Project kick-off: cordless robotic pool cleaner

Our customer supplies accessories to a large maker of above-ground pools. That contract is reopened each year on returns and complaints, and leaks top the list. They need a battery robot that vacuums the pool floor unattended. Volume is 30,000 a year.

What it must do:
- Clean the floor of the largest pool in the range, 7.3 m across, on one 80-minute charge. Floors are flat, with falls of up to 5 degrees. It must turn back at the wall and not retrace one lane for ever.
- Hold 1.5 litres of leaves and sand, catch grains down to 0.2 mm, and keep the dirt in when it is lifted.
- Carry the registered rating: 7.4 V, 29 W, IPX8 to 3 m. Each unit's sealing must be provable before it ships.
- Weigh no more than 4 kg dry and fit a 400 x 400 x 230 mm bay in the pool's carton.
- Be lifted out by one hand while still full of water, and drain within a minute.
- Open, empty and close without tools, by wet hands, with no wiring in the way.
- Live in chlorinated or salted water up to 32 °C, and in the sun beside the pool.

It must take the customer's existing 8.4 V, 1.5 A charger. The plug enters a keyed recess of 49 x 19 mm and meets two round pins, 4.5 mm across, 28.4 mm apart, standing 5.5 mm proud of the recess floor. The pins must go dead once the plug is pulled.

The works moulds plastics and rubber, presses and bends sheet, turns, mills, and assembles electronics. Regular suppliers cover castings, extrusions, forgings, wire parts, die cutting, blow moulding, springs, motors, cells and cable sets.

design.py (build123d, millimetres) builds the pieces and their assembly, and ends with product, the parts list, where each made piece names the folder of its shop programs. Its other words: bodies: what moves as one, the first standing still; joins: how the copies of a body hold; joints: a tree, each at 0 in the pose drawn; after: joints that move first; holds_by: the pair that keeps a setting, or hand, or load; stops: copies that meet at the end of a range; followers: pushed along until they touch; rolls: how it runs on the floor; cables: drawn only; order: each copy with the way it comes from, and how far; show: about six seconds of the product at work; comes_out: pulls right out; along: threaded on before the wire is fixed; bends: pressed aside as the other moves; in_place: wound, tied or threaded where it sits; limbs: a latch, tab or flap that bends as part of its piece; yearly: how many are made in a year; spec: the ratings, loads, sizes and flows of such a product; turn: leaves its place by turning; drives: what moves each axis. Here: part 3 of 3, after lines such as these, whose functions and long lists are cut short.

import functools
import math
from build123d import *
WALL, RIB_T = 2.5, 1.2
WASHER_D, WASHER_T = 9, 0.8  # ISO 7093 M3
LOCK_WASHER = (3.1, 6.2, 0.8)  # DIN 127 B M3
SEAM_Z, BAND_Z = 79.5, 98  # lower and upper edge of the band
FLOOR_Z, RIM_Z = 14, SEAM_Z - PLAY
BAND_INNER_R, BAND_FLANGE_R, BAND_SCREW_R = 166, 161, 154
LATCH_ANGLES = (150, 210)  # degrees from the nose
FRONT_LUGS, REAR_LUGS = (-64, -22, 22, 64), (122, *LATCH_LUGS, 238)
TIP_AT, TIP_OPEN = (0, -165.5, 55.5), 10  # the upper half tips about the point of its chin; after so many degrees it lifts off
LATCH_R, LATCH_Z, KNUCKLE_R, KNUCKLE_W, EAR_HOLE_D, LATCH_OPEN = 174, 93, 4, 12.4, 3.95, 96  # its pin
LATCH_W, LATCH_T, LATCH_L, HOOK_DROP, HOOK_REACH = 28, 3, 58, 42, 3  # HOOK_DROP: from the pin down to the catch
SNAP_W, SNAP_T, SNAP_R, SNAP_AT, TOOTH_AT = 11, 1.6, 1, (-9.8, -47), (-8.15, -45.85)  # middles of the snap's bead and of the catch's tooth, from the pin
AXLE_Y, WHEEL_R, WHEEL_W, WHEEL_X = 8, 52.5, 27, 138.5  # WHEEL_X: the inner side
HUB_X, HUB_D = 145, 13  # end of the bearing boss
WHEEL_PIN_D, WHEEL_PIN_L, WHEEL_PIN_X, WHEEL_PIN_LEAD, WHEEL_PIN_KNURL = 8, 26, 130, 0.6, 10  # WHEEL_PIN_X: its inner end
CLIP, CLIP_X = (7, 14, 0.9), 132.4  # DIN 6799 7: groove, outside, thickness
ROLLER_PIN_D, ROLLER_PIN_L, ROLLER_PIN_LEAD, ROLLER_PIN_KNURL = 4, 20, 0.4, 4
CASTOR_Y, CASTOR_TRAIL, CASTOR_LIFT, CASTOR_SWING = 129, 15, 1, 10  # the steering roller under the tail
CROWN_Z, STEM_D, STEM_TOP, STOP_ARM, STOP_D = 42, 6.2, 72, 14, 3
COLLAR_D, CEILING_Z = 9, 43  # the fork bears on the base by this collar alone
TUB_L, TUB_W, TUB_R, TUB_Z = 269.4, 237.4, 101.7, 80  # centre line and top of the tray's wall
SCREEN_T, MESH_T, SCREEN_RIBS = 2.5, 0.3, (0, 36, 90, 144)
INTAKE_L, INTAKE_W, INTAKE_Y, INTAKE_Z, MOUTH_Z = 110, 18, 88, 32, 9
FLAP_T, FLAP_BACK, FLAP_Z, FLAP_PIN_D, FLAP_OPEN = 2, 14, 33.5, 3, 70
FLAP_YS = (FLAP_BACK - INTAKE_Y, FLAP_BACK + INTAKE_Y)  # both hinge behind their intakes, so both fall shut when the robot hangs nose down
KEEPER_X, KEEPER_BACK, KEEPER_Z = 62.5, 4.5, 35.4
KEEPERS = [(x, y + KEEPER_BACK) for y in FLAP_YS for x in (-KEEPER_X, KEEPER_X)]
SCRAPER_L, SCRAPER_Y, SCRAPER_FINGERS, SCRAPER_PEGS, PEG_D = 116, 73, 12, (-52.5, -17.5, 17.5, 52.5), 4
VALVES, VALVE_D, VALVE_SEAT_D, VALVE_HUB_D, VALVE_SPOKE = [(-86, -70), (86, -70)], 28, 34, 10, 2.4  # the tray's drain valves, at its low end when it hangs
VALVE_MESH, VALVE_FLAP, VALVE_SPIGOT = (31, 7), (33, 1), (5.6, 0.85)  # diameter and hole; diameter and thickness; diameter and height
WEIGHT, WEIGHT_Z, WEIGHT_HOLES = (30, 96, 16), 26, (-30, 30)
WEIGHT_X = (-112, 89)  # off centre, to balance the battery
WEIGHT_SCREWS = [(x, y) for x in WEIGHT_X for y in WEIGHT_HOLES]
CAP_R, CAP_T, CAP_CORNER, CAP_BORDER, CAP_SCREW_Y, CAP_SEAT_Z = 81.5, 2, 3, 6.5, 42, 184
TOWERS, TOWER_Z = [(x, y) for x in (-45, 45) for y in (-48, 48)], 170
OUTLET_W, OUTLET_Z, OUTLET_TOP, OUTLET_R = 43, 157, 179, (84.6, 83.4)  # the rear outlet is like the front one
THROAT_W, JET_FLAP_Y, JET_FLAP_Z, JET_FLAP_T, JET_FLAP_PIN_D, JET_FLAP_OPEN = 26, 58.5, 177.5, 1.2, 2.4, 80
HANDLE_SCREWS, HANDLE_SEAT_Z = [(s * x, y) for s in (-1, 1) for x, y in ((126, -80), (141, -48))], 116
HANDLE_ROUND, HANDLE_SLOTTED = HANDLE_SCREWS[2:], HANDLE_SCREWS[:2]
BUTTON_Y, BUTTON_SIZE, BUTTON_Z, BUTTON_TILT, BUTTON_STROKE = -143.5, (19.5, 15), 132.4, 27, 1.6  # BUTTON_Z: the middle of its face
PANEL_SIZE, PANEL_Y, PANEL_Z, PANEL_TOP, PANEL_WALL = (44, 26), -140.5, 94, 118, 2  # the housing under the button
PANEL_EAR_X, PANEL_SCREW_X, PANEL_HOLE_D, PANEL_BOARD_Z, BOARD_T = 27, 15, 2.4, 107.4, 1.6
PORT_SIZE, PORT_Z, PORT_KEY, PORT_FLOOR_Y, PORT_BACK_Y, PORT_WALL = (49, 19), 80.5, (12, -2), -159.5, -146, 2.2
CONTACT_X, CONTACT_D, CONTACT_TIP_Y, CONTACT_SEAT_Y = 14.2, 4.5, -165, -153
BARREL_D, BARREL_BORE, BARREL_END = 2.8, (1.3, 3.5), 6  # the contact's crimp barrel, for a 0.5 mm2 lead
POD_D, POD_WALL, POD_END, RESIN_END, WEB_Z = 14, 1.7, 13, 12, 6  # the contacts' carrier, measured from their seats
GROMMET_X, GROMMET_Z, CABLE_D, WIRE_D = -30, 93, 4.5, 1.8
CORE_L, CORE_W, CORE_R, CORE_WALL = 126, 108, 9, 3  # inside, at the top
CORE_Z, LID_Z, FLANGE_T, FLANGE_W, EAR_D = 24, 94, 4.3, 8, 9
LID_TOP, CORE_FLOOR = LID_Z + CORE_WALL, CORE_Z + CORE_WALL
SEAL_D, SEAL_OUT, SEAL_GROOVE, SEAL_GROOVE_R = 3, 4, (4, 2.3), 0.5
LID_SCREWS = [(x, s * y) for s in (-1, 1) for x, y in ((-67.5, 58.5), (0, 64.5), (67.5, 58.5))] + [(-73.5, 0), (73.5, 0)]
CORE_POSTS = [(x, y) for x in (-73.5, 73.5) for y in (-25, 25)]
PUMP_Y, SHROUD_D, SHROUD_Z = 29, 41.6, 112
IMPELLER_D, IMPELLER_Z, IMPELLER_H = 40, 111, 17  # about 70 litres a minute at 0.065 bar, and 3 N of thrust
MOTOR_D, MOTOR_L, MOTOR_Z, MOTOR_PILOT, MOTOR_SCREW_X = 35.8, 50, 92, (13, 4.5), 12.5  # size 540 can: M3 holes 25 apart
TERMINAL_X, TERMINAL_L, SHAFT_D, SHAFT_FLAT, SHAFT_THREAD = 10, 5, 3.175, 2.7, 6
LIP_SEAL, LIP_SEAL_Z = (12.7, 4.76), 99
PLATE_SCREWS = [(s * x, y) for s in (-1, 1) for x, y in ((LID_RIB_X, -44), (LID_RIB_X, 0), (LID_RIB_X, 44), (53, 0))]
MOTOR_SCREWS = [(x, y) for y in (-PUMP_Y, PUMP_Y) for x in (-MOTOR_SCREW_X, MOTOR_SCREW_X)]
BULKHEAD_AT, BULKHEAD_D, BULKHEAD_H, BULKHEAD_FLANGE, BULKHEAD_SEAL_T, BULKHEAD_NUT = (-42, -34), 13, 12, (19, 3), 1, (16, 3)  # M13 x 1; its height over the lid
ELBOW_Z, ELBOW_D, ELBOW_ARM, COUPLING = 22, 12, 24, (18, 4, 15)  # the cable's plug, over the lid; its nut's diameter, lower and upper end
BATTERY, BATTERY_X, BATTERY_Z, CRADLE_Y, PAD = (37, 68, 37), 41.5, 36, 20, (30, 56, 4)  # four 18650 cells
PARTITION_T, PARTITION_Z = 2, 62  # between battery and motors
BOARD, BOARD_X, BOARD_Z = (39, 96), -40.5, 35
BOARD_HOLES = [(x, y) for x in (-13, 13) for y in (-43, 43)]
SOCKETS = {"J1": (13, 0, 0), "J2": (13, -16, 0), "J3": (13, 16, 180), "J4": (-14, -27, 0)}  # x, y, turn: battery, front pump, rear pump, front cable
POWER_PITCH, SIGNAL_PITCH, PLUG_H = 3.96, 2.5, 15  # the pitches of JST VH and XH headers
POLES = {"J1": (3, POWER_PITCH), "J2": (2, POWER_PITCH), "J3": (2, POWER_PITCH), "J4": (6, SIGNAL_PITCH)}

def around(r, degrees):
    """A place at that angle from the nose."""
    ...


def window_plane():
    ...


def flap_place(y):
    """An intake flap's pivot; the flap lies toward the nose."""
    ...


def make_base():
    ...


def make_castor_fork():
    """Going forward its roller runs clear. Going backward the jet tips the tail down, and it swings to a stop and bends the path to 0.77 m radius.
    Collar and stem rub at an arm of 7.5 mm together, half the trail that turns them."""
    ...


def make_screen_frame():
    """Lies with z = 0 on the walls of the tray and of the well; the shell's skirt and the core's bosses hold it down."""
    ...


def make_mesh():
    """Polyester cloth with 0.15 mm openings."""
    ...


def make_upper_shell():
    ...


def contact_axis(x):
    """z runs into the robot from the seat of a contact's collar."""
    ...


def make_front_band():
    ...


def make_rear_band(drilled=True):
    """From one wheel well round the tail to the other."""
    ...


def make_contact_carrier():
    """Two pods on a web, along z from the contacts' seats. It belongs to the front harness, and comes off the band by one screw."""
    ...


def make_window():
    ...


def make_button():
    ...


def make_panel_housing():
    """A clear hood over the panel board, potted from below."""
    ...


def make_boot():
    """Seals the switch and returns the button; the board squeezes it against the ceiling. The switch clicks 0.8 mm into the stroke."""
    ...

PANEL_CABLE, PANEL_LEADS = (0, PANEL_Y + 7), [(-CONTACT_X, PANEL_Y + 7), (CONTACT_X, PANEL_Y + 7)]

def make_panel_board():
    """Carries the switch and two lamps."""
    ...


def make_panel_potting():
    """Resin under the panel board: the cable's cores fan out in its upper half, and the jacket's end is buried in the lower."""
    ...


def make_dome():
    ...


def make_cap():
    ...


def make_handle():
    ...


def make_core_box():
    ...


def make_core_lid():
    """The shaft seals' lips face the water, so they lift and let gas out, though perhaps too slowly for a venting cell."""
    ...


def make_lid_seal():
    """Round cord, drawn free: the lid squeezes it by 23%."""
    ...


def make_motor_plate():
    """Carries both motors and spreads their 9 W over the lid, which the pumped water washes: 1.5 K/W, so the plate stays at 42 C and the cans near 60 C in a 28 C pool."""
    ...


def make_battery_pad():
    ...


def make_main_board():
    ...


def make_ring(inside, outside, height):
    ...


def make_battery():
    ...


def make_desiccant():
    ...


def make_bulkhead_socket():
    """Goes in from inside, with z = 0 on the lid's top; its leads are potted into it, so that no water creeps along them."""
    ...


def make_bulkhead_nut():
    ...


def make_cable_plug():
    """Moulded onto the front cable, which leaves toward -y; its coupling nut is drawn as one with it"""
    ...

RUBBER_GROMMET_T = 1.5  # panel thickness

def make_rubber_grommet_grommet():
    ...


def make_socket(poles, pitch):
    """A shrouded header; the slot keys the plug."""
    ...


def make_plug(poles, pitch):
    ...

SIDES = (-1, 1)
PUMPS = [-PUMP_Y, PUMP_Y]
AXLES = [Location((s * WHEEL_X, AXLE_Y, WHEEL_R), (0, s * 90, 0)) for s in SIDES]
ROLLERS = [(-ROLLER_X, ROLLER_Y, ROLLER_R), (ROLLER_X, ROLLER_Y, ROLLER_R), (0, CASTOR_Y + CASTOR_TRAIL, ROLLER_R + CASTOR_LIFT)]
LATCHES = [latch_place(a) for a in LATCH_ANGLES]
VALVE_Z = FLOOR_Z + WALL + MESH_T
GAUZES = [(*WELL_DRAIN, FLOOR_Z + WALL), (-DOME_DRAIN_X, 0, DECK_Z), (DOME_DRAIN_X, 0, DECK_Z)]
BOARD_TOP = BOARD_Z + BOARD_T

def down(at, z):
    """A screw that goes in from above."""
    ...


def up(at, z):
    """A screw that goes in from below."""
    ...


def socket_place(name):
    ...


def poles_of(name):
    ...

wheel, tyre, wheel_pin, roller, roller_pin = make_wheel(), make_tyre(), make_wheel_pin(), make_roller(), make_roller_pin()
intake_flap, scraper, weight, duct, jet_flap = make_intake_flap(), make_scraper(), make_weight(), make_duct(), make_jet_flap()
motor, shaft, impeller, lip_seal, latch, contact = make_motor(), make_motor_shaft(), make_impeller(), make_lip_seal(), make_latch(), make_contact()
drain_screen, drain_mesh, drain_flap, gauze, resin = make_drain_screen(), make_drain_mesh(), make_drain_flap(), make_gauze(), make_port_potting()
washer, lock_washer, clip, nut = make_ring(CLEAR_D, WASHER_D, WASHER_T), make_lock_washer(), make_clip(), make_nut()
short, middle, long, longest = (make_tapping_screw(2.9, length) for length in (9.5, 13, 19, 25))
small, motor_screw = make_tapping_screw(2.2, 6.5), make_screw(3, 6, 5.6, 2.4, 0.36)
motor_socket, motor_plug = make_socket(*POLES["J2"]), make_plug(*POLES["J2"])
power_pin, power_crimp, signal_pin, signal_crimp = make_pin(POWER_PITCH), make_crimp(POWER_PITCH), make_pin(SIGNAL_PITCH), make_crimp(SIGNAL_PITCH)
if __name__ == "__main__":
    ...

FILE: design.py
    assembly = Compound(children=[
        Pos(0, 0, 0) * make_base(),  # Base-1
        *[Pos(*at) * gauze for at in GAUZES],  # Gauze
        *[axle * wheel for axle in AXLES],  # Wheel
        *[axle * tyre for axle in AXLES],  # Tyre
        *[axle * Pos(0, 0, WHEEL_PIN_X - WHEEL_X) * wheel_pin for axle in AXLES],  # Wheel pin
        *[axle * Location((0, 0, CLIP_X - WHEEL_X + 0.02), (0, 0, s * 90)) * clip for s, axle in zip(SIDES, AXLES)],  # Wheel clip
        *[Location(at, (0, 90, 0)) * roller for at in ROLLERS],  # Roller
        *[Location((x - s * ROLLER_PIN_L / 2, y, z), (0, s * 90, 0)) * roller_pin for s, (x, y, z) in zip((-1, 1, 1), ROLLERS)],  # Roller pin
        Pos(0, CASTOR_Y, 0) * make_castor_fork(),  # Castor fork-1
        Pos(0, CASTOR_Y, STEM_TOP) * washer,  # Castor washer-1
        down((0, CASTOR_Y), STEM_TOP + WASHER_T) * middle,  # Castor screw-1
        *[flap_place(y) * intake_flap for y in FLAP_YS],  # Intake flap
        *[down(at, KEEPER_Z) * washer for at in KEEPERS],  # Keeper washer
        *[down(at, KEEPER_Z + WASHER_T) * short for at in KEEPERS],  # Keeper screw
        *[Pos(0, s * SCRAPER_Y, FLOOR_Z) * scraper for s in SIDES],  # Scraper
        *[Pos(x, 0, WEIGHT_Z) * weight for x in WEIGHT_X],  # Weight
        *[down(at, WEIGHT_Z + WEIGHT[2]) * longest for at in WEIGHT_SCREWS],  # Weight screw
        *[down(at, VALVE_Z) * drain_screen for at in VALVES],  # Drain screen
        *[down(at, VALVE_Z - MESH_T) * drain_mesh for at in VALVES],  # Drain mesh
        *[up(at, FLOOR_Z) * drain_flap for at in VALVES],  # Drain flap
        *[up(at, FLOOR_Z - VALVE_SPIGOT[1]) * washer for at in VALVES],  # Drain washer
        *[up(at, FLOOR_Z - VALVE_SPIGOT[1] - WASHER_T) * middle for at in VALVES],  # Drain screw
        Pos(0, 0, TUB_Z) * make_screen_frame(),  # Screen frame-1
        Pos(0, 0, TUB_Z - MESH_T) * make_mesh(),  # Filter mesh-1
        Pos(0, 0, 0) * make_upper_shell(),  # Upper shell-1
        Pos(0, 0, 0) * make_front_band(),  # Front band-1
        Pos(0, 0, 0) * make_rear_band(),  # Rear band-1
        *[up(around(BAND_SCREW_R, a), BAND_Z - WALL) * short for a in FRONT_LUGS + REAR_LUGS],  # Band screw
        *[contact_axis(s * CONTACT_X) * contact for s in SIDES],  # Charging contact
        contact_axis(0) * make_contact_carrier(),  # Contact carrier-1
        *[contact_axis(s * CONTACT_X) * resin for s in SIDES],  # Port potting
        contact_axis(0) * Pos(0, 0, WEB_Z + WALL) * short,  # Carrier screw-1
        window_plane().location * make_window(),  # Window-1
        Pos(0, 0, 0) * make_button(),  # Button-1
        Pos(0, 0, 0) * make_panel_housing(),  # Panel housing-1
        Pos(0, BUTTON_Y, PANEL_BOARD_Z + BOARD_T) * make_boot(),  # Switch boot-1
        Pos(0, PANEL_Y, PANEL_BOARD_Z) * make_panel_board(),  # Panel board-1
        *[up((s * PANEL_SCREW_X, PANEL_Y), PANEL_BOARD_Z) * small for s in SIDES],  # Panel board screw
        Pos(0, 0, 0) * make_panel_potting(),  # Panel potting-1
        *[up((s * PANEL_EAR_X, BUTTON_Y + 4), PANEL_TOP - WALL) * short for s in SIDES],  # Panel screw
        Location((GROMMET_X, -(TUB_W + RUBBER_GROMMET_T) / 2, GROMMET_Z), (90, 0, 0)) * make_rubber_grommet_grommet(),  # Grommet-1
        Pos(0, 0, 0) * make_dome(),  # Dome-1
        *[up(at, TOWER_Z - WALL) * middle for at in TOWERS],  # Dome screw
        Pos(0, 0, 0) * make_cap(),  # Cap-1
        *[up((0, s * CAP_SCREW_Y), CAP_SEAT_Z - 2) * short for s in SIDES],  # Cap screw
        *[Rot(0, 0, turn) * duct for turn in (0, 180)],  # Duct
        *[Rot(0, 0, turn) * Location((0, -JET_FLAP_Y, JET_FLAP_Z), (-90, 0, 0)) * jet_flap for turn in (0, 180)],  # Outlet flap
        Pos(0, 0, 0) * make_handle(),  # Handle-1
        *[up(at, HANDLE_SEAT_Z - WALL) * washer for at in HANDLE_SLOTTED],  # Handle washer
        *[up(at, HANDLE_SEAT_Z - WALL - WASHER_T * (at in HANDLE_SLOTTED)) * middle for at in HANDLE_SCREWS],  # Handle screw
        Pos(0, 0, 0) * make_core_box(),  # Core box-1
        Pos(0, 0, 0) * make_core_lid(),  # Core lid-1
        Pos(0, 0, LID_Z - SEAL_GROOVE[1] / 2) * make_lid_seal(),  # Lid seal-1
        *[down(at, LID_TOP) * middle for at in LID_SCREWS],  # Lid screw
        *[up(at, LID_Z - FLANGE_T) * long for at in CORE_POSTS],  # Core screw
        Pos(0, 0, MOTOR_Z) * make_motor_plate(),  # Motor plate-1
        *[up(at, MOTOR_Z) * short for at in PLATE_SCREWS],  # Plate screw
        *[Pos(0, y, MOTOR_Z) * motor for y in PUMPS],  # Pump motor
        *[Pos(0, y, MOTOR_Z) * shaft for y in PUMPS],  # Motor shaft
        *[down(at, LID_Z) * lock_washer for at in MOTOR_SCREWS],  # Lock washer
        *[down(at, LID_Z + LOCK_WASHER[2]) * motor_screw for at in MOTOR_SCREWS],  # Motor screw
        *[Pos(0, y, LIP_SEAL_Z) * lip_seal for y in PUMPS],  # Shaft seal
        *[Pos(0, y, IMPELLER_Z) * impeller for y in PUMPS],  # Impeller
        *[Pos(0, y, IMPELLER_Z + IMPELLER_H) * nut for y in PUMPS],  # Impeller nut
        down(BULKHEAD_AT, LID_TOP) * make_bulkhead_socket(),  # Bulkhead socket-1
        up(BULKHEAD_AT, LID_Z) * make_ring(BULKHEAD_D, BULKHEAD_FLANGE[0] - 2, BULKHEAD_SEAL_T + 0.2),  # Bulkhead seal-1
        down(BULKHEAD_AT, LID_TOP) * make_bulkhead_nut(),  # Bulkhead nut-1
        down(BULKHEAD_AT, LID_TOP) * make_cable_plug(),  # Cable plug-1
        Pos(BATTERY_X, 0, BATTERY_Z) * make_battery(),  # Battery-1
        Pos(BATTERY_X, 0, BATTERY_Z + BATTERY[2]) * make_battery_pad(),  # Battery pad-1
        Pos(0, 0, CORE_FLOOR) * make_desiccant(),  # Desiccant bag-1
        Pos(BOARD_X, 0, BOARD_Z) * make_main_board(),  # Main board-1
        *[down((BOARD_X + x, y), BOARD_TOP) * short for x, y in BOARD_HOLES],  # Board screw
        socket_place("J1") * make_socket(*POLES["J1"]),  # Battery socket-1

        *[place * power_pin for place in poles_of("J1")],  # Battery pin
        socket_place("J1") * make_plug(*POLES["J1"]),  # Battery plug-1
        *[place * power_crimp for place in poles_of("J1")],  # Battery crimp
        *[socket_place(name) * motor_socket for name in ("J2", "J3")],  # Motor socket
        *[place * power_pin for place in poles_of("J2") + poles_of("J3")],  # Motor pin
        *[socket_place(name) * motor_plug for name in ("J2", "J3")],  # Motor plug
        *[place * power_crimp for place in poles_of("J2") + poles_of("J3")],  # Motor crimp
        socket_place("J4") * make_socket(*POLES["J4"]),  # Panel socket-1
        *[place * signal_pin for place in poles_of("J4")],  # Panel pin
        socket_place("J4") * make_plug(*POLES["J4"]),  # Panel plug-1
        *[place * signal_crimp for place in poles_of("J4")],  # Panel crimp
        *[place * latch for place in LATCHES],  # Latch
        *[place * Location((-ROLLER_PIN_L / 2, 0, 0), (0, 90, 0)) * roller_pin for place in LATCHES],  # Latch pin
    ])


# ---------------------------------------------------------------- the product
def copies(name, count=1, first=1):
    return [f"{name}-{k}" for k in range(first, first + count)]


def made(folder, material, finish, **more):
    return {"folder": folder, "material": material, "finish": finish, **more}


def stainless(name):
    return {"bought": name, "material": "stainless steel 316", "finish": "stainless steel"}


def put(names, way, travel):
    return {"put": [names] if isinstance(names, str) else names, "from": way, "travel": travel}


GREY, BLACK, SMOKED = "#b4bcc6 plastic", "#1c1c1e plastic", "#34373c plastic"
ABOVE, BELOW, AHEAD, BEHIND, RIGHT, LEFT = [0, 0, 1], [0, 0, -1], [0, -1, 0], [0, 1, 0], [1, 0, 0], [-1, 0, 0]
ENDS = ("front", "rear")
MOTOR = "brushed DC motor 545, 7.4 V, 28 W, 4800 rpm at 38 mN m and 3.8 A, stall 17 A, ball-raced, long polished stainless shaft, suppressed by a varistor ring and 10 nF from each brush to the can"
BULKHEAD = "IP68 circular panel connector M13 x 1, 6-pole 3 A, with potted leads, gasket and nut"
HEADER, HOUSING = "shrouded board header", "keyed crimp plug"
NYLON, TINNED = {"material": "PA6", "finish": "white plastic"}, {"material": "phosphor bronze", "finish": "tin"}
CONNECTORS = [([f"{name} socket-{k}", *copies(f"{name} pin", poles, 1 + (k - 1) * poles)], [f"{name} plug-{k}", *copies(f"{name} crimp", poles, 1 + (k - 1) * poles)])
              for name, k, poles in (("Battery", 1, 3), ("Motor", 1, 2), ("Motor", 2, 2), ("Panel", 1, 6))]  # the copies of each socket, and of its plug
SHAFT_END = IMPELLER_Z + IMPELLER_H - MOTOR_Z

pieces = {
    "Base": made("base", "ASA", GREY),
    "Wheel": made("wheel", "ASA", "#868b92 plastic"),
    "Tyre": made("tyre", "TPE", "black rubber"),
    "Wheel pin": made("wheel_pin", "stainless steel 316", "stainless steel"),
    "Roller": made("roller", "acetal (POM)", BLACK),
    **{name: made("roller_pin", "stainless steel 316", "stainless steel") for name in ("Roller pin", "Latch pin")},
    "Castor fork": made("castor_fork", "acetal (POM)", GREY),
    "Intake flap": made("intake_flap", "acetal (POM)", BLACK),
    "Scraper": made("scraper", "TPE", "#7d8ea0 plastic"),
    "Weight": made("weight", "stainless steel 316", "stainless steel"),
    "Drain screen": made("drain_screen", "PP", BLACK),
    "Drain mesh": made("drain_mesh", "fabric", "white fabric"),
    "Drain flap": made("drain_flap", "silicone", "grey rubber"),
    "Screen frame": made("screen_frame", "PP", BLACK),
    "Filter mesh": made("mesh", "fabric", "white fabric"),
    "Gauze": made("gauze", "fabric", "white fabric"),
    "Upper shell": made("upper_shell", "ASA", GREY),
    "Front band": made("front_band", "ASA", BLACK),
    "Rear band": made("rear_band", "ASA", BLACK),
    "Charging contact": made("contact", "stainless steel 316", "stainless steel"),
    "Contact carrier": made("contact_carrier", "ASA", BLACK),
    "Window": made("window", "PC", "#16171a plastic"),
    "Button": made("button", "ASA", GREY),
    "Panel housing": made("panel_housing", "PC", "clear"),
    "Switch boot": made("boot", "silicone", "white rubber"),
    "Panel board": made("panel_board", "FR4", "green"),
    "Dome": made("dome", "PC", SMOKED),
    "Cap": made("cap", "ASA", GREY),
    "Duct": made("duct", "ASA", GREY),
    "Outlet flap": made("jet_flap", "acetal (POM)", BLACK),
    "Handle": made("handle", "PC", "#44484e plastic"),
    "Core box": made("core_box", "PC-ABS", "dark grey plastic"),
    "Core lid": made("core_lid", "PC-ABS", "dark grey plastic"),
    "Lid seal": made("lid_seal", "silicone", "red rubber"),
    "Motor plate": made("motor_plate", "aluminium 5052-H32", "aluminium"),
    "Impeller": made("impeller", "PP-GF30", "blue plastic"),
    "Latch": made("latch", "acetal (POM)", BLACK),
    "Battery pad": made("battery_pad", "foam", "black foam"),
    "Main board": made("main_board", "FR4", "green"),
    "Pump motor": {"bought": MOTOR, "material": "steel", "finish": "zinc steel", "grams": 165,
                   "threads": [{"male": False, "d": 3, "pitch": 0.5, "from": [s * MOTOR_SCREW_X, 0, 0], "to": [s * MOTOR_SCREW_X, 0, -5]} for s in SIDES]},
    "Motor shaft": {**stainless(MOTOR), "grams": 5, "threads": [{"male": True, "d": 3, "pitch": 0.5, "from": [0, 0, SHAFT_END - 0.8], "to": [0, 0, SHAFT_END + SHAFT_THREAD]}]},
    "Shaft seal": {"bought": "rotary shaft seal 3.175 x 12.7 x 4.76, two lips, FKM, stainless spring", "material": "rubber FKM", "finish": "brown rubber", "grams": 1},
    "Bulkhead socket": {"bought": BULKHEAD, "material": "PA6", "finish": BLACK, "grams": 5, "threads": [{"male": True, "d": BULKHEAD_D, "pitch": 1, "from": [0, 0, -CORE_WALL], "to": [0, 0, BULKHEAD_H]}]},
    "Bulkhead seal": {"bought": BULKHEAD, "material": "rubber EPDM", "finish": "black rubber", "grams": 0.15},
    "Bulkhead nut": {"bought": BULKHEAD, "material": "PA6", "finish": BLACK, "grams": 0.4, "threads": [{"male": False, "d": BULKHEAD_D, "pitch": 1, "from": [0, 0, 0], "to": [0, 0, BULKHEAD_NUT[1]]}]},
    "Cable plug": {"bought": "IP68 circular plug M13 x 1, 6-pole 3 A, angled, moulded on its cable", "material": "PVC", "finish": BLACK, "grams": 7,
                   "threads": [{"male": False, "d": BULKHEAD_D, "pitch": 1, "from": [0, 0, COUPLING[1]], "to": [0, 0, BULKHEAD_H]}]},
    "Grommet": {"bought": "rubber grommet for an 8 mm hole, 8 x 5, 1.5 mm panel", "material": "rubber EPDM", "finish": "black rubber", "grams": 0.5},
    "Battery": {"bought": "lithium-ion battery pack 2S2P of 18650 cells, 7.4 V 7000 mAh, 10 A, with protection board and NTC thermistor", "material": "PVC", "finish": "blue plastic", "grams": 203},
    "Desiccant bag": {"bought": "silica gel sachet 2 g", "material": "fabric", "finish": "white fabric", "grams": 2},
    "Port potting": {"bought": "polyurethane potting resin", "material": "resin", "finish": BLACK, "grams": 1.2},
    "Panel potting": {"bought": "polyurethane potting resin, thixotropic", "material": "resin", "finish": BLACK, "grams": 13},
    **{f"{name} {part}": {"bought": f"{series} {kind}", **look, "grams": round(grams * weight, 2)}
       for name, series, weight in (("Battery", "3-pole 3.96 mm 10 A", 1), ("Motor", "2-pole 3.96 mm 10 A", 1), ("Panel", "6-pole 2.5 mm 3 A", 0.35))
       for part, kind, look, grams in (("socket", HEADER, NYLON, 0.5), ("pin", HEADER, TINNED, 0.11), ("plug", HOUSING, NYLON, 0.8), ("crimp", HOUSING, TINNED, 0.25))},
    **{name: stainless("TAPPING 2.9x9.5") for name in ("Keeper screw", "Band screw", "Carrier screw", "Panel screw", "Cap screw", "Plate screw", "Board screw")},
    **{name: stainless("TAPPING 2.9x13") for name in ("Castor screw", "Drain screw", "Dome screw", "Handle screw", "Lid screw")},
    "Core screw": stainless("TAPPING 2.9x19"),
    "Weight screw": stainless("TAPPING 2.9x25"),
    **{name: {**stainless("large washer ISO7093 M3, 9 x 0.8, stainless A4"), "grams": 0.35} for name in ("Castor washer", "Keeper washer", "Drain washer", "Handle washer")},
    "Wheel clip": stainless("DIN6799 7"),
    "Panel board screw": stainless("TAPPING 2.2x6.5"),
    "Motor screw": {"bought": "ISO7045 M3x6"},
    "Lock washer": {"bought": "spring lock washer M3, DIN 127 B, 3.1 x 6.2 x 0.8", "material": "zinc steel", "finish": "zinc steel", "grams": 0.11},
    "Impeller nut": stainless("ISO10511 M3"),
}

top = [
    "Upper shell-1", *copies("Gauze", 2, 2), "Front band-1", "Rear band-1", *copies("Band screw", 10), *copies("Latch pin", 2),
    *copies("Charging contact", 2), "Contact carrier-1", *copies("Port potting", 2), "Carrier screw-1", "Window-1",
    "Panel housing-1", "Switch boot-1", "Panel board-1", *copies("Panel board screw", 2), "Panel potting-1", *copies("Panel screw", 2), "Grommet-1",
    "Dome-1", *copies("Dome screw", 4), "Cap-1", *copies("Cap screw", 2), *copies("Duct", 2), "Handle-1", *copies("Handle washer", 2), *copies("Handle screw", 4),
    "Core box-1", "Core lid-1", "Lid seal-1", *copies("Lid screw", 8), *copies("Core screw", 4), "Motor plate-1", *copies("Plate screw", 8),
    *copies("Pump motor", 2), *copies("Lock washer", 4), *copies("Motor screw", 4), *copies("Shaft seal", 2),
    "Bulkhead socket-1", "Bulkhead seal-1", "Bulkhead nut-1", "Cable plug-1", "Battery-1", "Battery pad-1", "Desiccant bag-1", "Main board-1", *copies("Board screw", 4),
    *[name for socket, plug in CONNECTORS for name in socket + plug],
]
PAIRS = list(zip((1, 2), SIDES, ENDS, ("right", "left")))  # number, sign, end of the robot, its side
BUCKLES = [(k, list(place.position), [*around(1, a - 90), 0], [*around(1, a), 0]) for k, place, a in zip((1, 2), LATCHES, LATCH_ANGLES)]  # number, pin, its axis, outward
UNLATCHED = {f"latch {k}": LATCH_OPEN for k in (1, 2)}
SNAP_ROOT = (0, KNUCKLE_R - LATCH_T, SNAP_AT[1] - SNAP_R / 2)


def hinge(name, on, at, axis, **more):
    return {"name": name, "type": "hinge", "on": on, "moves": name, "at": list(at), "axis": axis, **more}


def cable(d, colour, *way):
    return {"d": d, "finish": f"{colour} rubber", "through": [["top", list(at), list(heading)] for at, heading in way]}


def plug_top(name, pole):
    """Where a lead enters its plug; pole counts from the middle, along y."""
    return BOARD_X + SOCKETS[name][0], SOCKETS[name][1] + pole * POWER_PITCH, BOARD_TOP + PLUG_H


def motor_lead(side, socket, terminal):
    """From a terminal into the gap between the motors, up, and down into the plug."""
    x, z, gap = terminal * TERMINAL_X, MOTOR_Z - MOTOR_L - TERMINAL_L / 2, side * 7
    px, py, pz = plug_top(socket, side * terminal / 2)
    crest, over = 69 + 2 * terminal, [-1, side * 0.5, 0]
    turn = [((x - 7, gap, crest), LEFT), ((-10, gap, crest), LEFT), ((px + 7, py - side * 4, crest), over)] if terminal > 0 else [(((x + px) / 2, (gap + py) / 2, crest + 2), over)]
    return cable(WIRE_D, "red" if terminal > 0 else "black", ((x, side * (PUMP_Y - 0.3), z), [0, -side, 0]), ((x, gap + side * 7, z), [0, -side, 0]), ((x, gap, z + 7), ABOVE),
                 ((x, gap, crest - 7), ABOVE), *turn, ((px, py, crest - 8), BELOW), ((px, py, pz), BELOW))


def battery_lead(pole, colour):
    """Over the partition, and between the motors."""
    (px, py, pz), z = plug_top("J1", pole), PARTITION_Z + 1.5
    return cable(WIRE_D, colour, ((BATTERY_X - BATTERY[0] / 2, py, z), LEFT), ((px + 7, py, z), LEFT), ((px, py, z - 7), BELOW), ((px, py, pz), BELOW))


def contact_lead(side, colour):
    """Its loop lets band and panel lie 100 mm apart while they are fitted."""
    (x, y), hang = PANEL_LEADS[side > 0], -126
    return cable(WIRE_D, colour, ((x, CONTACT_SEAT_Y + BARREL_END, PORT_Z), BEHIND), ((x, hang - 6, PORT_Z), BEHIND), ((x, hang, PORT_Z - 6), BELOW), ((x, hang, 54), BELOW),
                 ((x + side * 6, hang, 48), [side, 0, 0]), ((x + side * 12, hang, 54), ABOVE), ((x + side * 12, hang, 70), ABOVE), ((x, y, PANEL_Z - 1), ABOVE), ((x, y, PANEL_BOARD_Z), ABOVE))


product = {
    "name": "Cordless pool-floor cleaner",
    "yearly": 30000,
    "pieces": pieces,
    "bodies": {
        "base": ["Base-1"],
        "top": top,
        **{f"{hand} wheel": [f"Wheel-{k}", f"Tyre-{k}", f"Wheel pin-{k}", f"Wheel clip-{k}"] for k, s, end, hand in PAIRS},
        **{f"{hand} roller": [f"Roller-{k}"] for k, s, end, hand in PAIRS},
        "steering": ["Castor fork-1", "Roller pin-3", "Castor washer-1", "Castor screw-1"],
        "tail roller": ["Roller-3"],
        **{f"{end} pump": [f"Motor shaft-{k}", f"Impeller-{k}", f"Impeller nut-{k}"] for k, s, end, hand in PAIRS},
        **{f"{end} intake": [f"Intake flap-{k}"] for k, s, end, hand in PAIRS},
        **{f"{end} outlet": [f"Outlet flap-{k}"] for k, s, end, hand in PAIRS},
        "button": ["Button-1"],
        **{f"latch {k}": [f"Latch-{k}"] for k in (1, 2)},
    },
    "joins": [
        *[[f"Tyre-{k}", f"Wheel-{k}", "overmould"] for k in (1, 2)],
        *[[f"Wheel pin-{k}", f"Wheel-{k}", "press"] for k in (1, 2)], *[[f"Wheel clip-{k}", f"Wheel pin-{k}", "snap"] for k in (1, 2)],
        ["Screen frame-1", "Filter mesh-1", "overmould"], *[[f"Drain screen-{k}", f"Drain mesh-{k}", "overmould"] for k in (1, 2)],
        ["Screen frame-1", "Base-1", "rests"],
        ["Gauze-1", "Base-1", "glue"], *[[f"Gauze-{k}", "Upper shell-1", "glue"] for k in (2, 3)],  # by heat: the plastic sinks into the cloth's rim
        ["Roller pin-1", "Base-1", "press"], ["Roller pin-2", "Base-1", "press"], ["Roller pin-3", "Castor fork-1", "press"],
        *[[f"Latch pin-{k}", "Rear band-1", "press"] for k in (1, 2)],
        *[[f"Scraper-{k}", "Base-1", "snap"] for k in (1, 2)],
        *[[f"Charging contact-{k}", "Contact carrier-1", "press"] for k in (1, 2)], *[[f"Port potting-{k}", "Contact carrier-1", "glue"] for k in (1, 2)],
        ["Panel potting-1", "Panel housing-1", "glue"], ["Window-1", "Upper shell-1", "glue"],
        ["Grommet-1", "Upper shell-1", "press"],  # its groove is pushed up a slot, and the screen's lip shuts it in
        *[[f"Shaft seal-{k}", "Core lid-1", "press"] for k in (1, 2)],  # the water presses it to a shoulder; its rubber coat is 0.2 over the size drawn
        ["Battery pad-1", "Battery-1", "glue"], ["Desiccant bag-1", "Core box-1", "glue"],  # by adhesive tape
        *[[pin, "Main board-1", "solder"] for socket, plug in CONNECTORS for pin in socket[1:]],
        *[[plug[0], socket[0], "press"] for socket, plug in CONNECTORS],  # the housings latch
    ],
    "joints": [
        # With the latches up, a pull on the handle raises the tail; that swings the tongues out, and the upper half lifts off.
        {"name": "open", "type": "turn-slide", "on": "base", "moves": "top", "at": list(TIP_AT), "axis": ABOVE, "about": RIGHT, "range": {"turn": [0, TIP_OPEN], "slide": [0, 120]},
         "comes_out": True, "holds_by": "hand", "after": {**UNLATCHED, "open.turn": TIP_OPEN}},
        *[hinge(f"{end} pump", "top", (0, s * PUMP_Y, MOTOR_Z), BELOW) for k, s, end, hand in PAIRS],
        *[hinge(f"{hand} wheel", "base", (s * HUB_X, AXLE_Y, WHEEL_R), RIGHT) for k, s, end, hand in PAIRS],
        *[hinge(f"{hand} roller", "base", ROLLERS[k - 1], RIGHT) for k, s, end, hand in PAIRS],
        hinge("steering", "base", (0, CASTOR_Y, CEILING_Z), ABOVE, range=[-CASTOR_SWING, CASTOR_SWING]),
        hinge("tail roller", "steering", ROLLERS[2], RIGHT),
        *[hinge(f"{end} intake", "base", (0, y, FLAP_Z), LEFT, range=[0, FLAP_OPEN], holds_by="load") for end, y in zip(ENDS, FLAP_YS)],
        *[hinge(f"{end} outlet", "top", (0, s * JET_FLAP_Y, JET_FLAP_Z), [s, 0, 0], range=[0, JET_FLAP_OPEN], holds_by="load") for k, s, end, hand in PAIRS],
        {"name": "button", "type": "slide", "on": "top", "moves": "button", "at": [0, BUTTON_Y, BUTTON_Z], "axis": BELOW, "range": [0, BUTTON_STROKE], "holds_by": "hand"},
        *[hinge(f"latch {k}", "top", pin, axis, range=[0, LATCH_OPEN], holds_by=[f"Latch-{k}", "Base-1"]) for k, pin, axis, outward in BUCKLES],
    ],
    "limbs": [{"name": f"snap {k}", "of": f"Latch-{k}", "box": [[-SNAP_W, SNAP_AT[0] - 2, SNAP_AT[1] - 2], [SNAP_W, SNAP_ROOT[1], SNAP_AT[1] + 1.5]],
               "at": list((LATCHES[k - 1] * Pos(*SNAP_ROOT)).position), "axis": axis, "range": [0, 5]} for k, pin, axis, outward in BUCKLES],
    "followers": [{"joint": f"snap {k}", "between": [f"Latch-{k}", "Base-1"], "toward": -1} for k in (1, 2)],
    "stops": [
        *[{"joint": "steering", "at": s * CASTOR_SWING, "between": ["Castor fork-1", "Base-1"]} for s in SIDES],
        *[{"joint": f"{end} intake", "at": at, "between": [f"Intake flap-{k}", "Base-1"]} for k, s, end, hand in PAIRS for at in (0, FLAP_OPEN)],
        *[{"joint": f"{end} outlet", "at": at, "between": [f"Outlet flap-{k}", f"Duct-{k}"]} for k, s, end, hand in PAIRS for at in (0, JET_FLAP_OPEN)],
        {"joint": "button", "at": 0, "between": ["Button-1", "Upper shell-1"]},
        {"joint": "button", "at": BUTTON_STROKE, "between": ["Button-1", "Panel housing-1"]},
        *[{"joint": f"latch {k}", "at": at, "between": [f"Latch-{k}", other]} for k in (1, 2) for at, other in ((0, "Base-1"), (LATCH_OPEN, "Rear band-1"))],
    ],
    "bends": [["Switch boot-1", "Button-1"]],
    "drives": [{"joint": f"{end} pump", "by": [f"Pump motor-{k}", f"Motor shaft-{k}"], "rated": 0.038, "peak": 0.08, "speed": 4800 * 6} for k, s, end, hand in PAIRS],
    "rolls": {"along": AHEAD, "wheels": [[f"{hand} {kind}", f"{piece}-{k}"] for k, s, end, hand in PAIRS for kind, piece in (("wheel", "Tyre"), ("roller", "Roller"))]},
    # Supply: battery 7.4 V (8.4 full), 3.9 A on average -> three leads, J1 (plus, thermistor, minus) -> 10 A fuse -> rail VBAT.
    # VBAT -> front pump by J2 and rear pump by J3, one at a time, each with a low-side MOSFET and a flywheel diode; 3.8 A. The controller reads a shunt through an amplifier, 0.2 V an ampere, and cuts a blocked pump off at 8 A.
    # VBAT -> regulator, 3.3 V, 30 mA -> controller, shunt amplifier, accelerometer (landing and wall), buzzer, panel lamps.
    # Six cores, J4 -> bulkhead socket -> plug -> grommet -> panel board: button, two lamps, ground, and both charging contacts.
    # Charger 8.4 V, 1.5 A -> contacts -> 2 A resettable fuse -> two MOSFETs back to back -> VBAT. They block both ways, and the controller turns them on only
    # while the thermistor reads 0 to 45 C and for 7 hours at most. Each second it turns them off for 2 ms and reads the contacts: if the charger is gone, they stay off.
    # A diode and 1 k beside them pass 3 mA at most, which wakes a pack that its protection has shut off.
    # The contacts also sense water, and the pumps run only in it. Two pads at the board's edge find a leak, which stops pumps and charging and sounds the buzzer.
    # The button stops both pumps; there is no brake or encoder.
    "cables": [
        *[motor_lead(s, socket, terminal) for s, socket in zip(SIDES, ("J2", "J3")) for terminal in SIDES],
        *[battery_lead(pole, colour) for pole, colour in ((-1, "red"), (0, "white"), (1, "black"))],
        *[contact_lead(s, colour) for s, colour in zip(SIDES, ("black", "red"))],
        # the socket's six leads: their loop lets the lid lie beside the box
        cable(3.6, "grey", (plug_top("J4", 0), ABOVE), ((-56, -14, 64), BEHIND), ((-59, 30, 66), BEHIND), ((-47.5, 41.5, 69), RIGHT), ((-36, 30, 72), AHEAD),
              ((BULKHEAD_AT[0], BULKHEAD_AT[1] + 12, 73), AHEAD), ((*BULKHEAD_AT, LID_TOP - 12), ABOVE)),
        # the front cable: out of its slot it reaches the core 80 mm under its place
        cable(CABLE_D, "black", ((BULKHEAD_AT[0], BULKHEAD_AT[1] - ELBOW_ARM, LID_TOP + ELBOW_Z), AHEAD), ((GROMMET_X, -112, GROMMET_Z), AHEAD), ((GROMMET_X, -121.5, GROMMET_Z), AHEAD),
              ((GROMMET_X, -135.5, GROMMET_Z - 14), BELOW), ((GROMMET_X / 2, -134.5, GROMMET_Z - 29), RIGHT), ((*PANEL_CABLE, GROMMET_Z - 14), ABOVE),
              ((*PANEL_CABLE, PANEL_Z), ABOVE), ((*PANEL_CABLE, PANEL_BOARD_Z), ABOVE)),
    ],
    # The front harness is made up first: the grommet goes on the cable, the leads are crimped into the contacts and soldered to the panel board, and both ends are potted.
    "order": [  # tyres and screens are moulded onto their inserts
        {"put": ["Base-1"]}, put("Gauze-1", ABOVE, 70),
        put(copies("Roller", 2), BELOW, 40), put("Roller pin-1", LEFT, 30), put("Roller pin-2", RIGHT, 30),
        {"group": "castor", "steps": [{"put": ["Castor fork-1"]}, put("Roller-3", BELOW, 30), put("Roller pin-3", RIGHT, 25)]},
        put("@castor", BELOW, 50), put("Castor washer-1", ABOVE, 30), put("Castor screw-1", ABOVE, 40),
        *[step for k, s, end, hand in PAIRS for step in (
            {"group": f"wheel {k}", "steps": [{"put": [f"Wheel-{k}"]}, put(f"Tyre-{k}", [s, 0, 0], 30), put(f"Wheel pin-{k}", [-s, 0, 0], 25)]},
            put(f"@wheel {k}", [s, 0, 0], 45), put(f"Wheel clip-{k}", ABOVE, 40),
            {"group": f"drain {k}", "steps": [{"put": [f"Drain mesh-{k}"]}, put(f"Drain screen-{k}", ABOVE, 15)]}, put(f"@drain {k}", ABOVE, 70))],
        put(copies("Drain flap", 2), BELOW, 15), put(copies("Drain washer", 2), BELOW, 15), put(copies("Drain screw", 2), BELOW, 25),
        put(copies("Scraper", 2), BELOW, 15),
        put(copies("Weight", 2), ABOVE, 60), put(copies("Weight screw", 4), ABOVE, 70),
        put(copies("Intake flap", 2), ABOVE, 55), put(copies("Keeper washer", 4), ABOVE, 50), put(copies("Keeper screw", 4), ABOVE, 60),
        {"group": "screen", "steps": [{"put": ["Filter mesh-1"]}, put("Screen frame-1", ABOVE, 45)]},
        put("@screen", ABOVE, 70),
        {"group": "upper half", "steps": [
            {"put": ["Upper shell-1"]}, put(copies("Gauze", 2, 2), ABOVE, 40),
            put("Window-1", list(window_plane().z_dir), 15), put("Button-1", BELOW, 60),
            {"group": "panel", "steps": [
                {"put": ["Panel housing-1"]}, put("Switch boot-1", BELOW, 25), put("Panel board-1", BELOW, 15), put(copies("Panel board screw", 2), BELOW, 15),
                {"put": ["Panel potting-1"], "in_place": "poured"}]},
            {"group": "contacts", "steps": [{"put": ["Contact carrier-1"]}, put(copies("Charging contact", 2), BEHIND, 30), {"put": copies("Port potting", 2), "in_place": "poured"}]},
            {"group": "chin", "steps": [{"put": ["Front band-1"]}, put("@contacts", BEHIND, 25), put("Carrier screw-1", BEHIND, 20)]},
            put("@panel", BELOW, 40), put(copies("Panel screw", 2), BELOW, 45),
            put("@chin", BELOW, 25), put("Rear band-1", BELOW, 25), put(copies("Band screw", 10), BELOW, 50),
            {"group": "head", "steps": [
                {"put": ["Dome-1"]}, put("Cap-1", ABOVE, 20), put(copies("Cap screw", 2), BELOW, 50),
                *[step for k, s, end, hand in PAIRS for step in (
                    {"group": f"{end} duct", "steps": [{"put": [f"Duct-{k}"]}, put(f"Outlet flap-{k}", ABOVE, 25)]},
                    {"put": [f"@{end} duct"], "path": [[0, -s * 3, 0], [0, 0, -40]]})]]},
            put("@head", ABOVE, 35), put(copies("Dome screw", 4), BELOW, 100),
            put("Handle-1", ABOVE, 85), put(copies("Handle washer", 2), BELOW, 70), put(copies("Handle screw", 4), BELOW, 70),
            {"group": "core", "steps": [
                {"put": ["Core box-1"]},
                {"group": "board", "steps": [{"put": ["Main board-1"]}, *[put(socket, ABOVE, 12) for socket, plug in CONNECTORS]]},
                put("@board", ABOVE, 65), put(copies("Board screw", 4), ABOVE, 70),
                put(["Battery-1", "Desiccant bag-1"], ABOVE, 70), put("Battery pad-1", ABOVE, 30),
                *[put(plug, ABOVE, 60) for socket, plug in CONNECTORS], put("Lid seal-1", ABOVE, 10),
                {"group": "lid", "steps": [
                    {"put": ["Core lid-1"]},
                    put(["Bulkhead socket-1", "Bulkhead seal-1"], BELOW, 30), put("Bulkhead nut-1", ABOVE, 20),
                    {"group": "motors", "steps": [
                        {"put": ["Motor plate-1"]}, *[put([f"Pump motor-{k}", f"Motor shaft-{k}"], BELOW, 50) for k in (1, 2)],
                        put(copies("Lock washer", 4), ABOVE, 50), put(copies("Motor screw", 4), ABOVE, 50)]},
                    put("@motors", BELOW, 70), put(copies("Plate screw", 8), BELOW, 65),
                    put(copies("Shaft seal", 2), ABOVE, 38),  # over a sleeve that guards their lips
                    put(copies("Impeller", 2), ABOVE, 30), put(copies("Impeller nut", 2), ABOVE, 10)]},
                put("@lid", ABOVE, 65), put(copies("Lid screw", 8), ABOVE, 55),
                put("Cable plug-1", ABOVE, 20)]},  # after the closed core has passed its leak test
            put("@core", BELOW, 80), put(copies("Core screw", 4), BELOW, 100), put("Grommet-1", BELOW, 20)]},
        {**put("@upper half", ABOVE, 100), "turn": {"at": list(TIP_AT), "axis": RIGHT, "angle": TIP_OPEN}},
        *[step for k, pin, axis, outward in BUCKLES for step in ({"put": [f"Latch-{k}"], "path": [[0, 0, -2], [20 * v for v in outward]]}, put(f"Latch pin-{k}", axis, 25))],
    ],
    "show": [
        {"move": {"button": BUTTON_STROKE}, "seconds": 0.2},
        {"light": True, "move": {"button": 0, "rear pump": 360, "rear outlet": JET_FLAP_OPEN, "front intake": FLAP_OPEN, "rear intake": FLAP_OPEN}, "seconds": 0.5},
        {"move": {"rear pump": 3600, "roll": 400}, "seconds": 2, "steady": True},
        {"move": {"rear outlet": 0, "front pump": 360, "front outlet": JET_FLAP_OPEN, "steering": CASTOR_SWING}, "seconds": 0.7},
        {"move": {"front pump": 3600, "roll": 0, "tail roller": -1270}, "seconds": 2, "steady": True},
        {"move": {"front outlet": 0, "front intake": 0, "rear intake": 0, "steering": 0}, "seconds": 0.6},
    ],
    "spec": {
        "grams": 3500,
        "volts": 7.4, "watts": 29, "run_hours": 1.33,
        "ip": 68,  # IPX8: dust isn't rated
        "loads": [{"on": "Handle-1", "newtons": 85, "way": [0, 0.77, 0.64], "at": [0, 137, 184]},  # it hangs nose down from the bow, with 5 litres of water in it until the valves have drained it
                  {"in": "Core box-1", "bar": 0.3}],  # 3 m deep: the pressure is from outside
        "flows": [{"of": "water", "bar": 0.065, "in": [0, s * INTAKE_Y, FLOOR_Z + 2], "out": [0, s * 78, (OUTLET_Z + OUTLET_TOP) / 2], "bore": 12,
                   "open": {f"{end} intake": FLAP_OPEN, f"{end} outlet": JET_FLAP_OPEN}} for k, s, end, hand in PAIRS],
    },
}
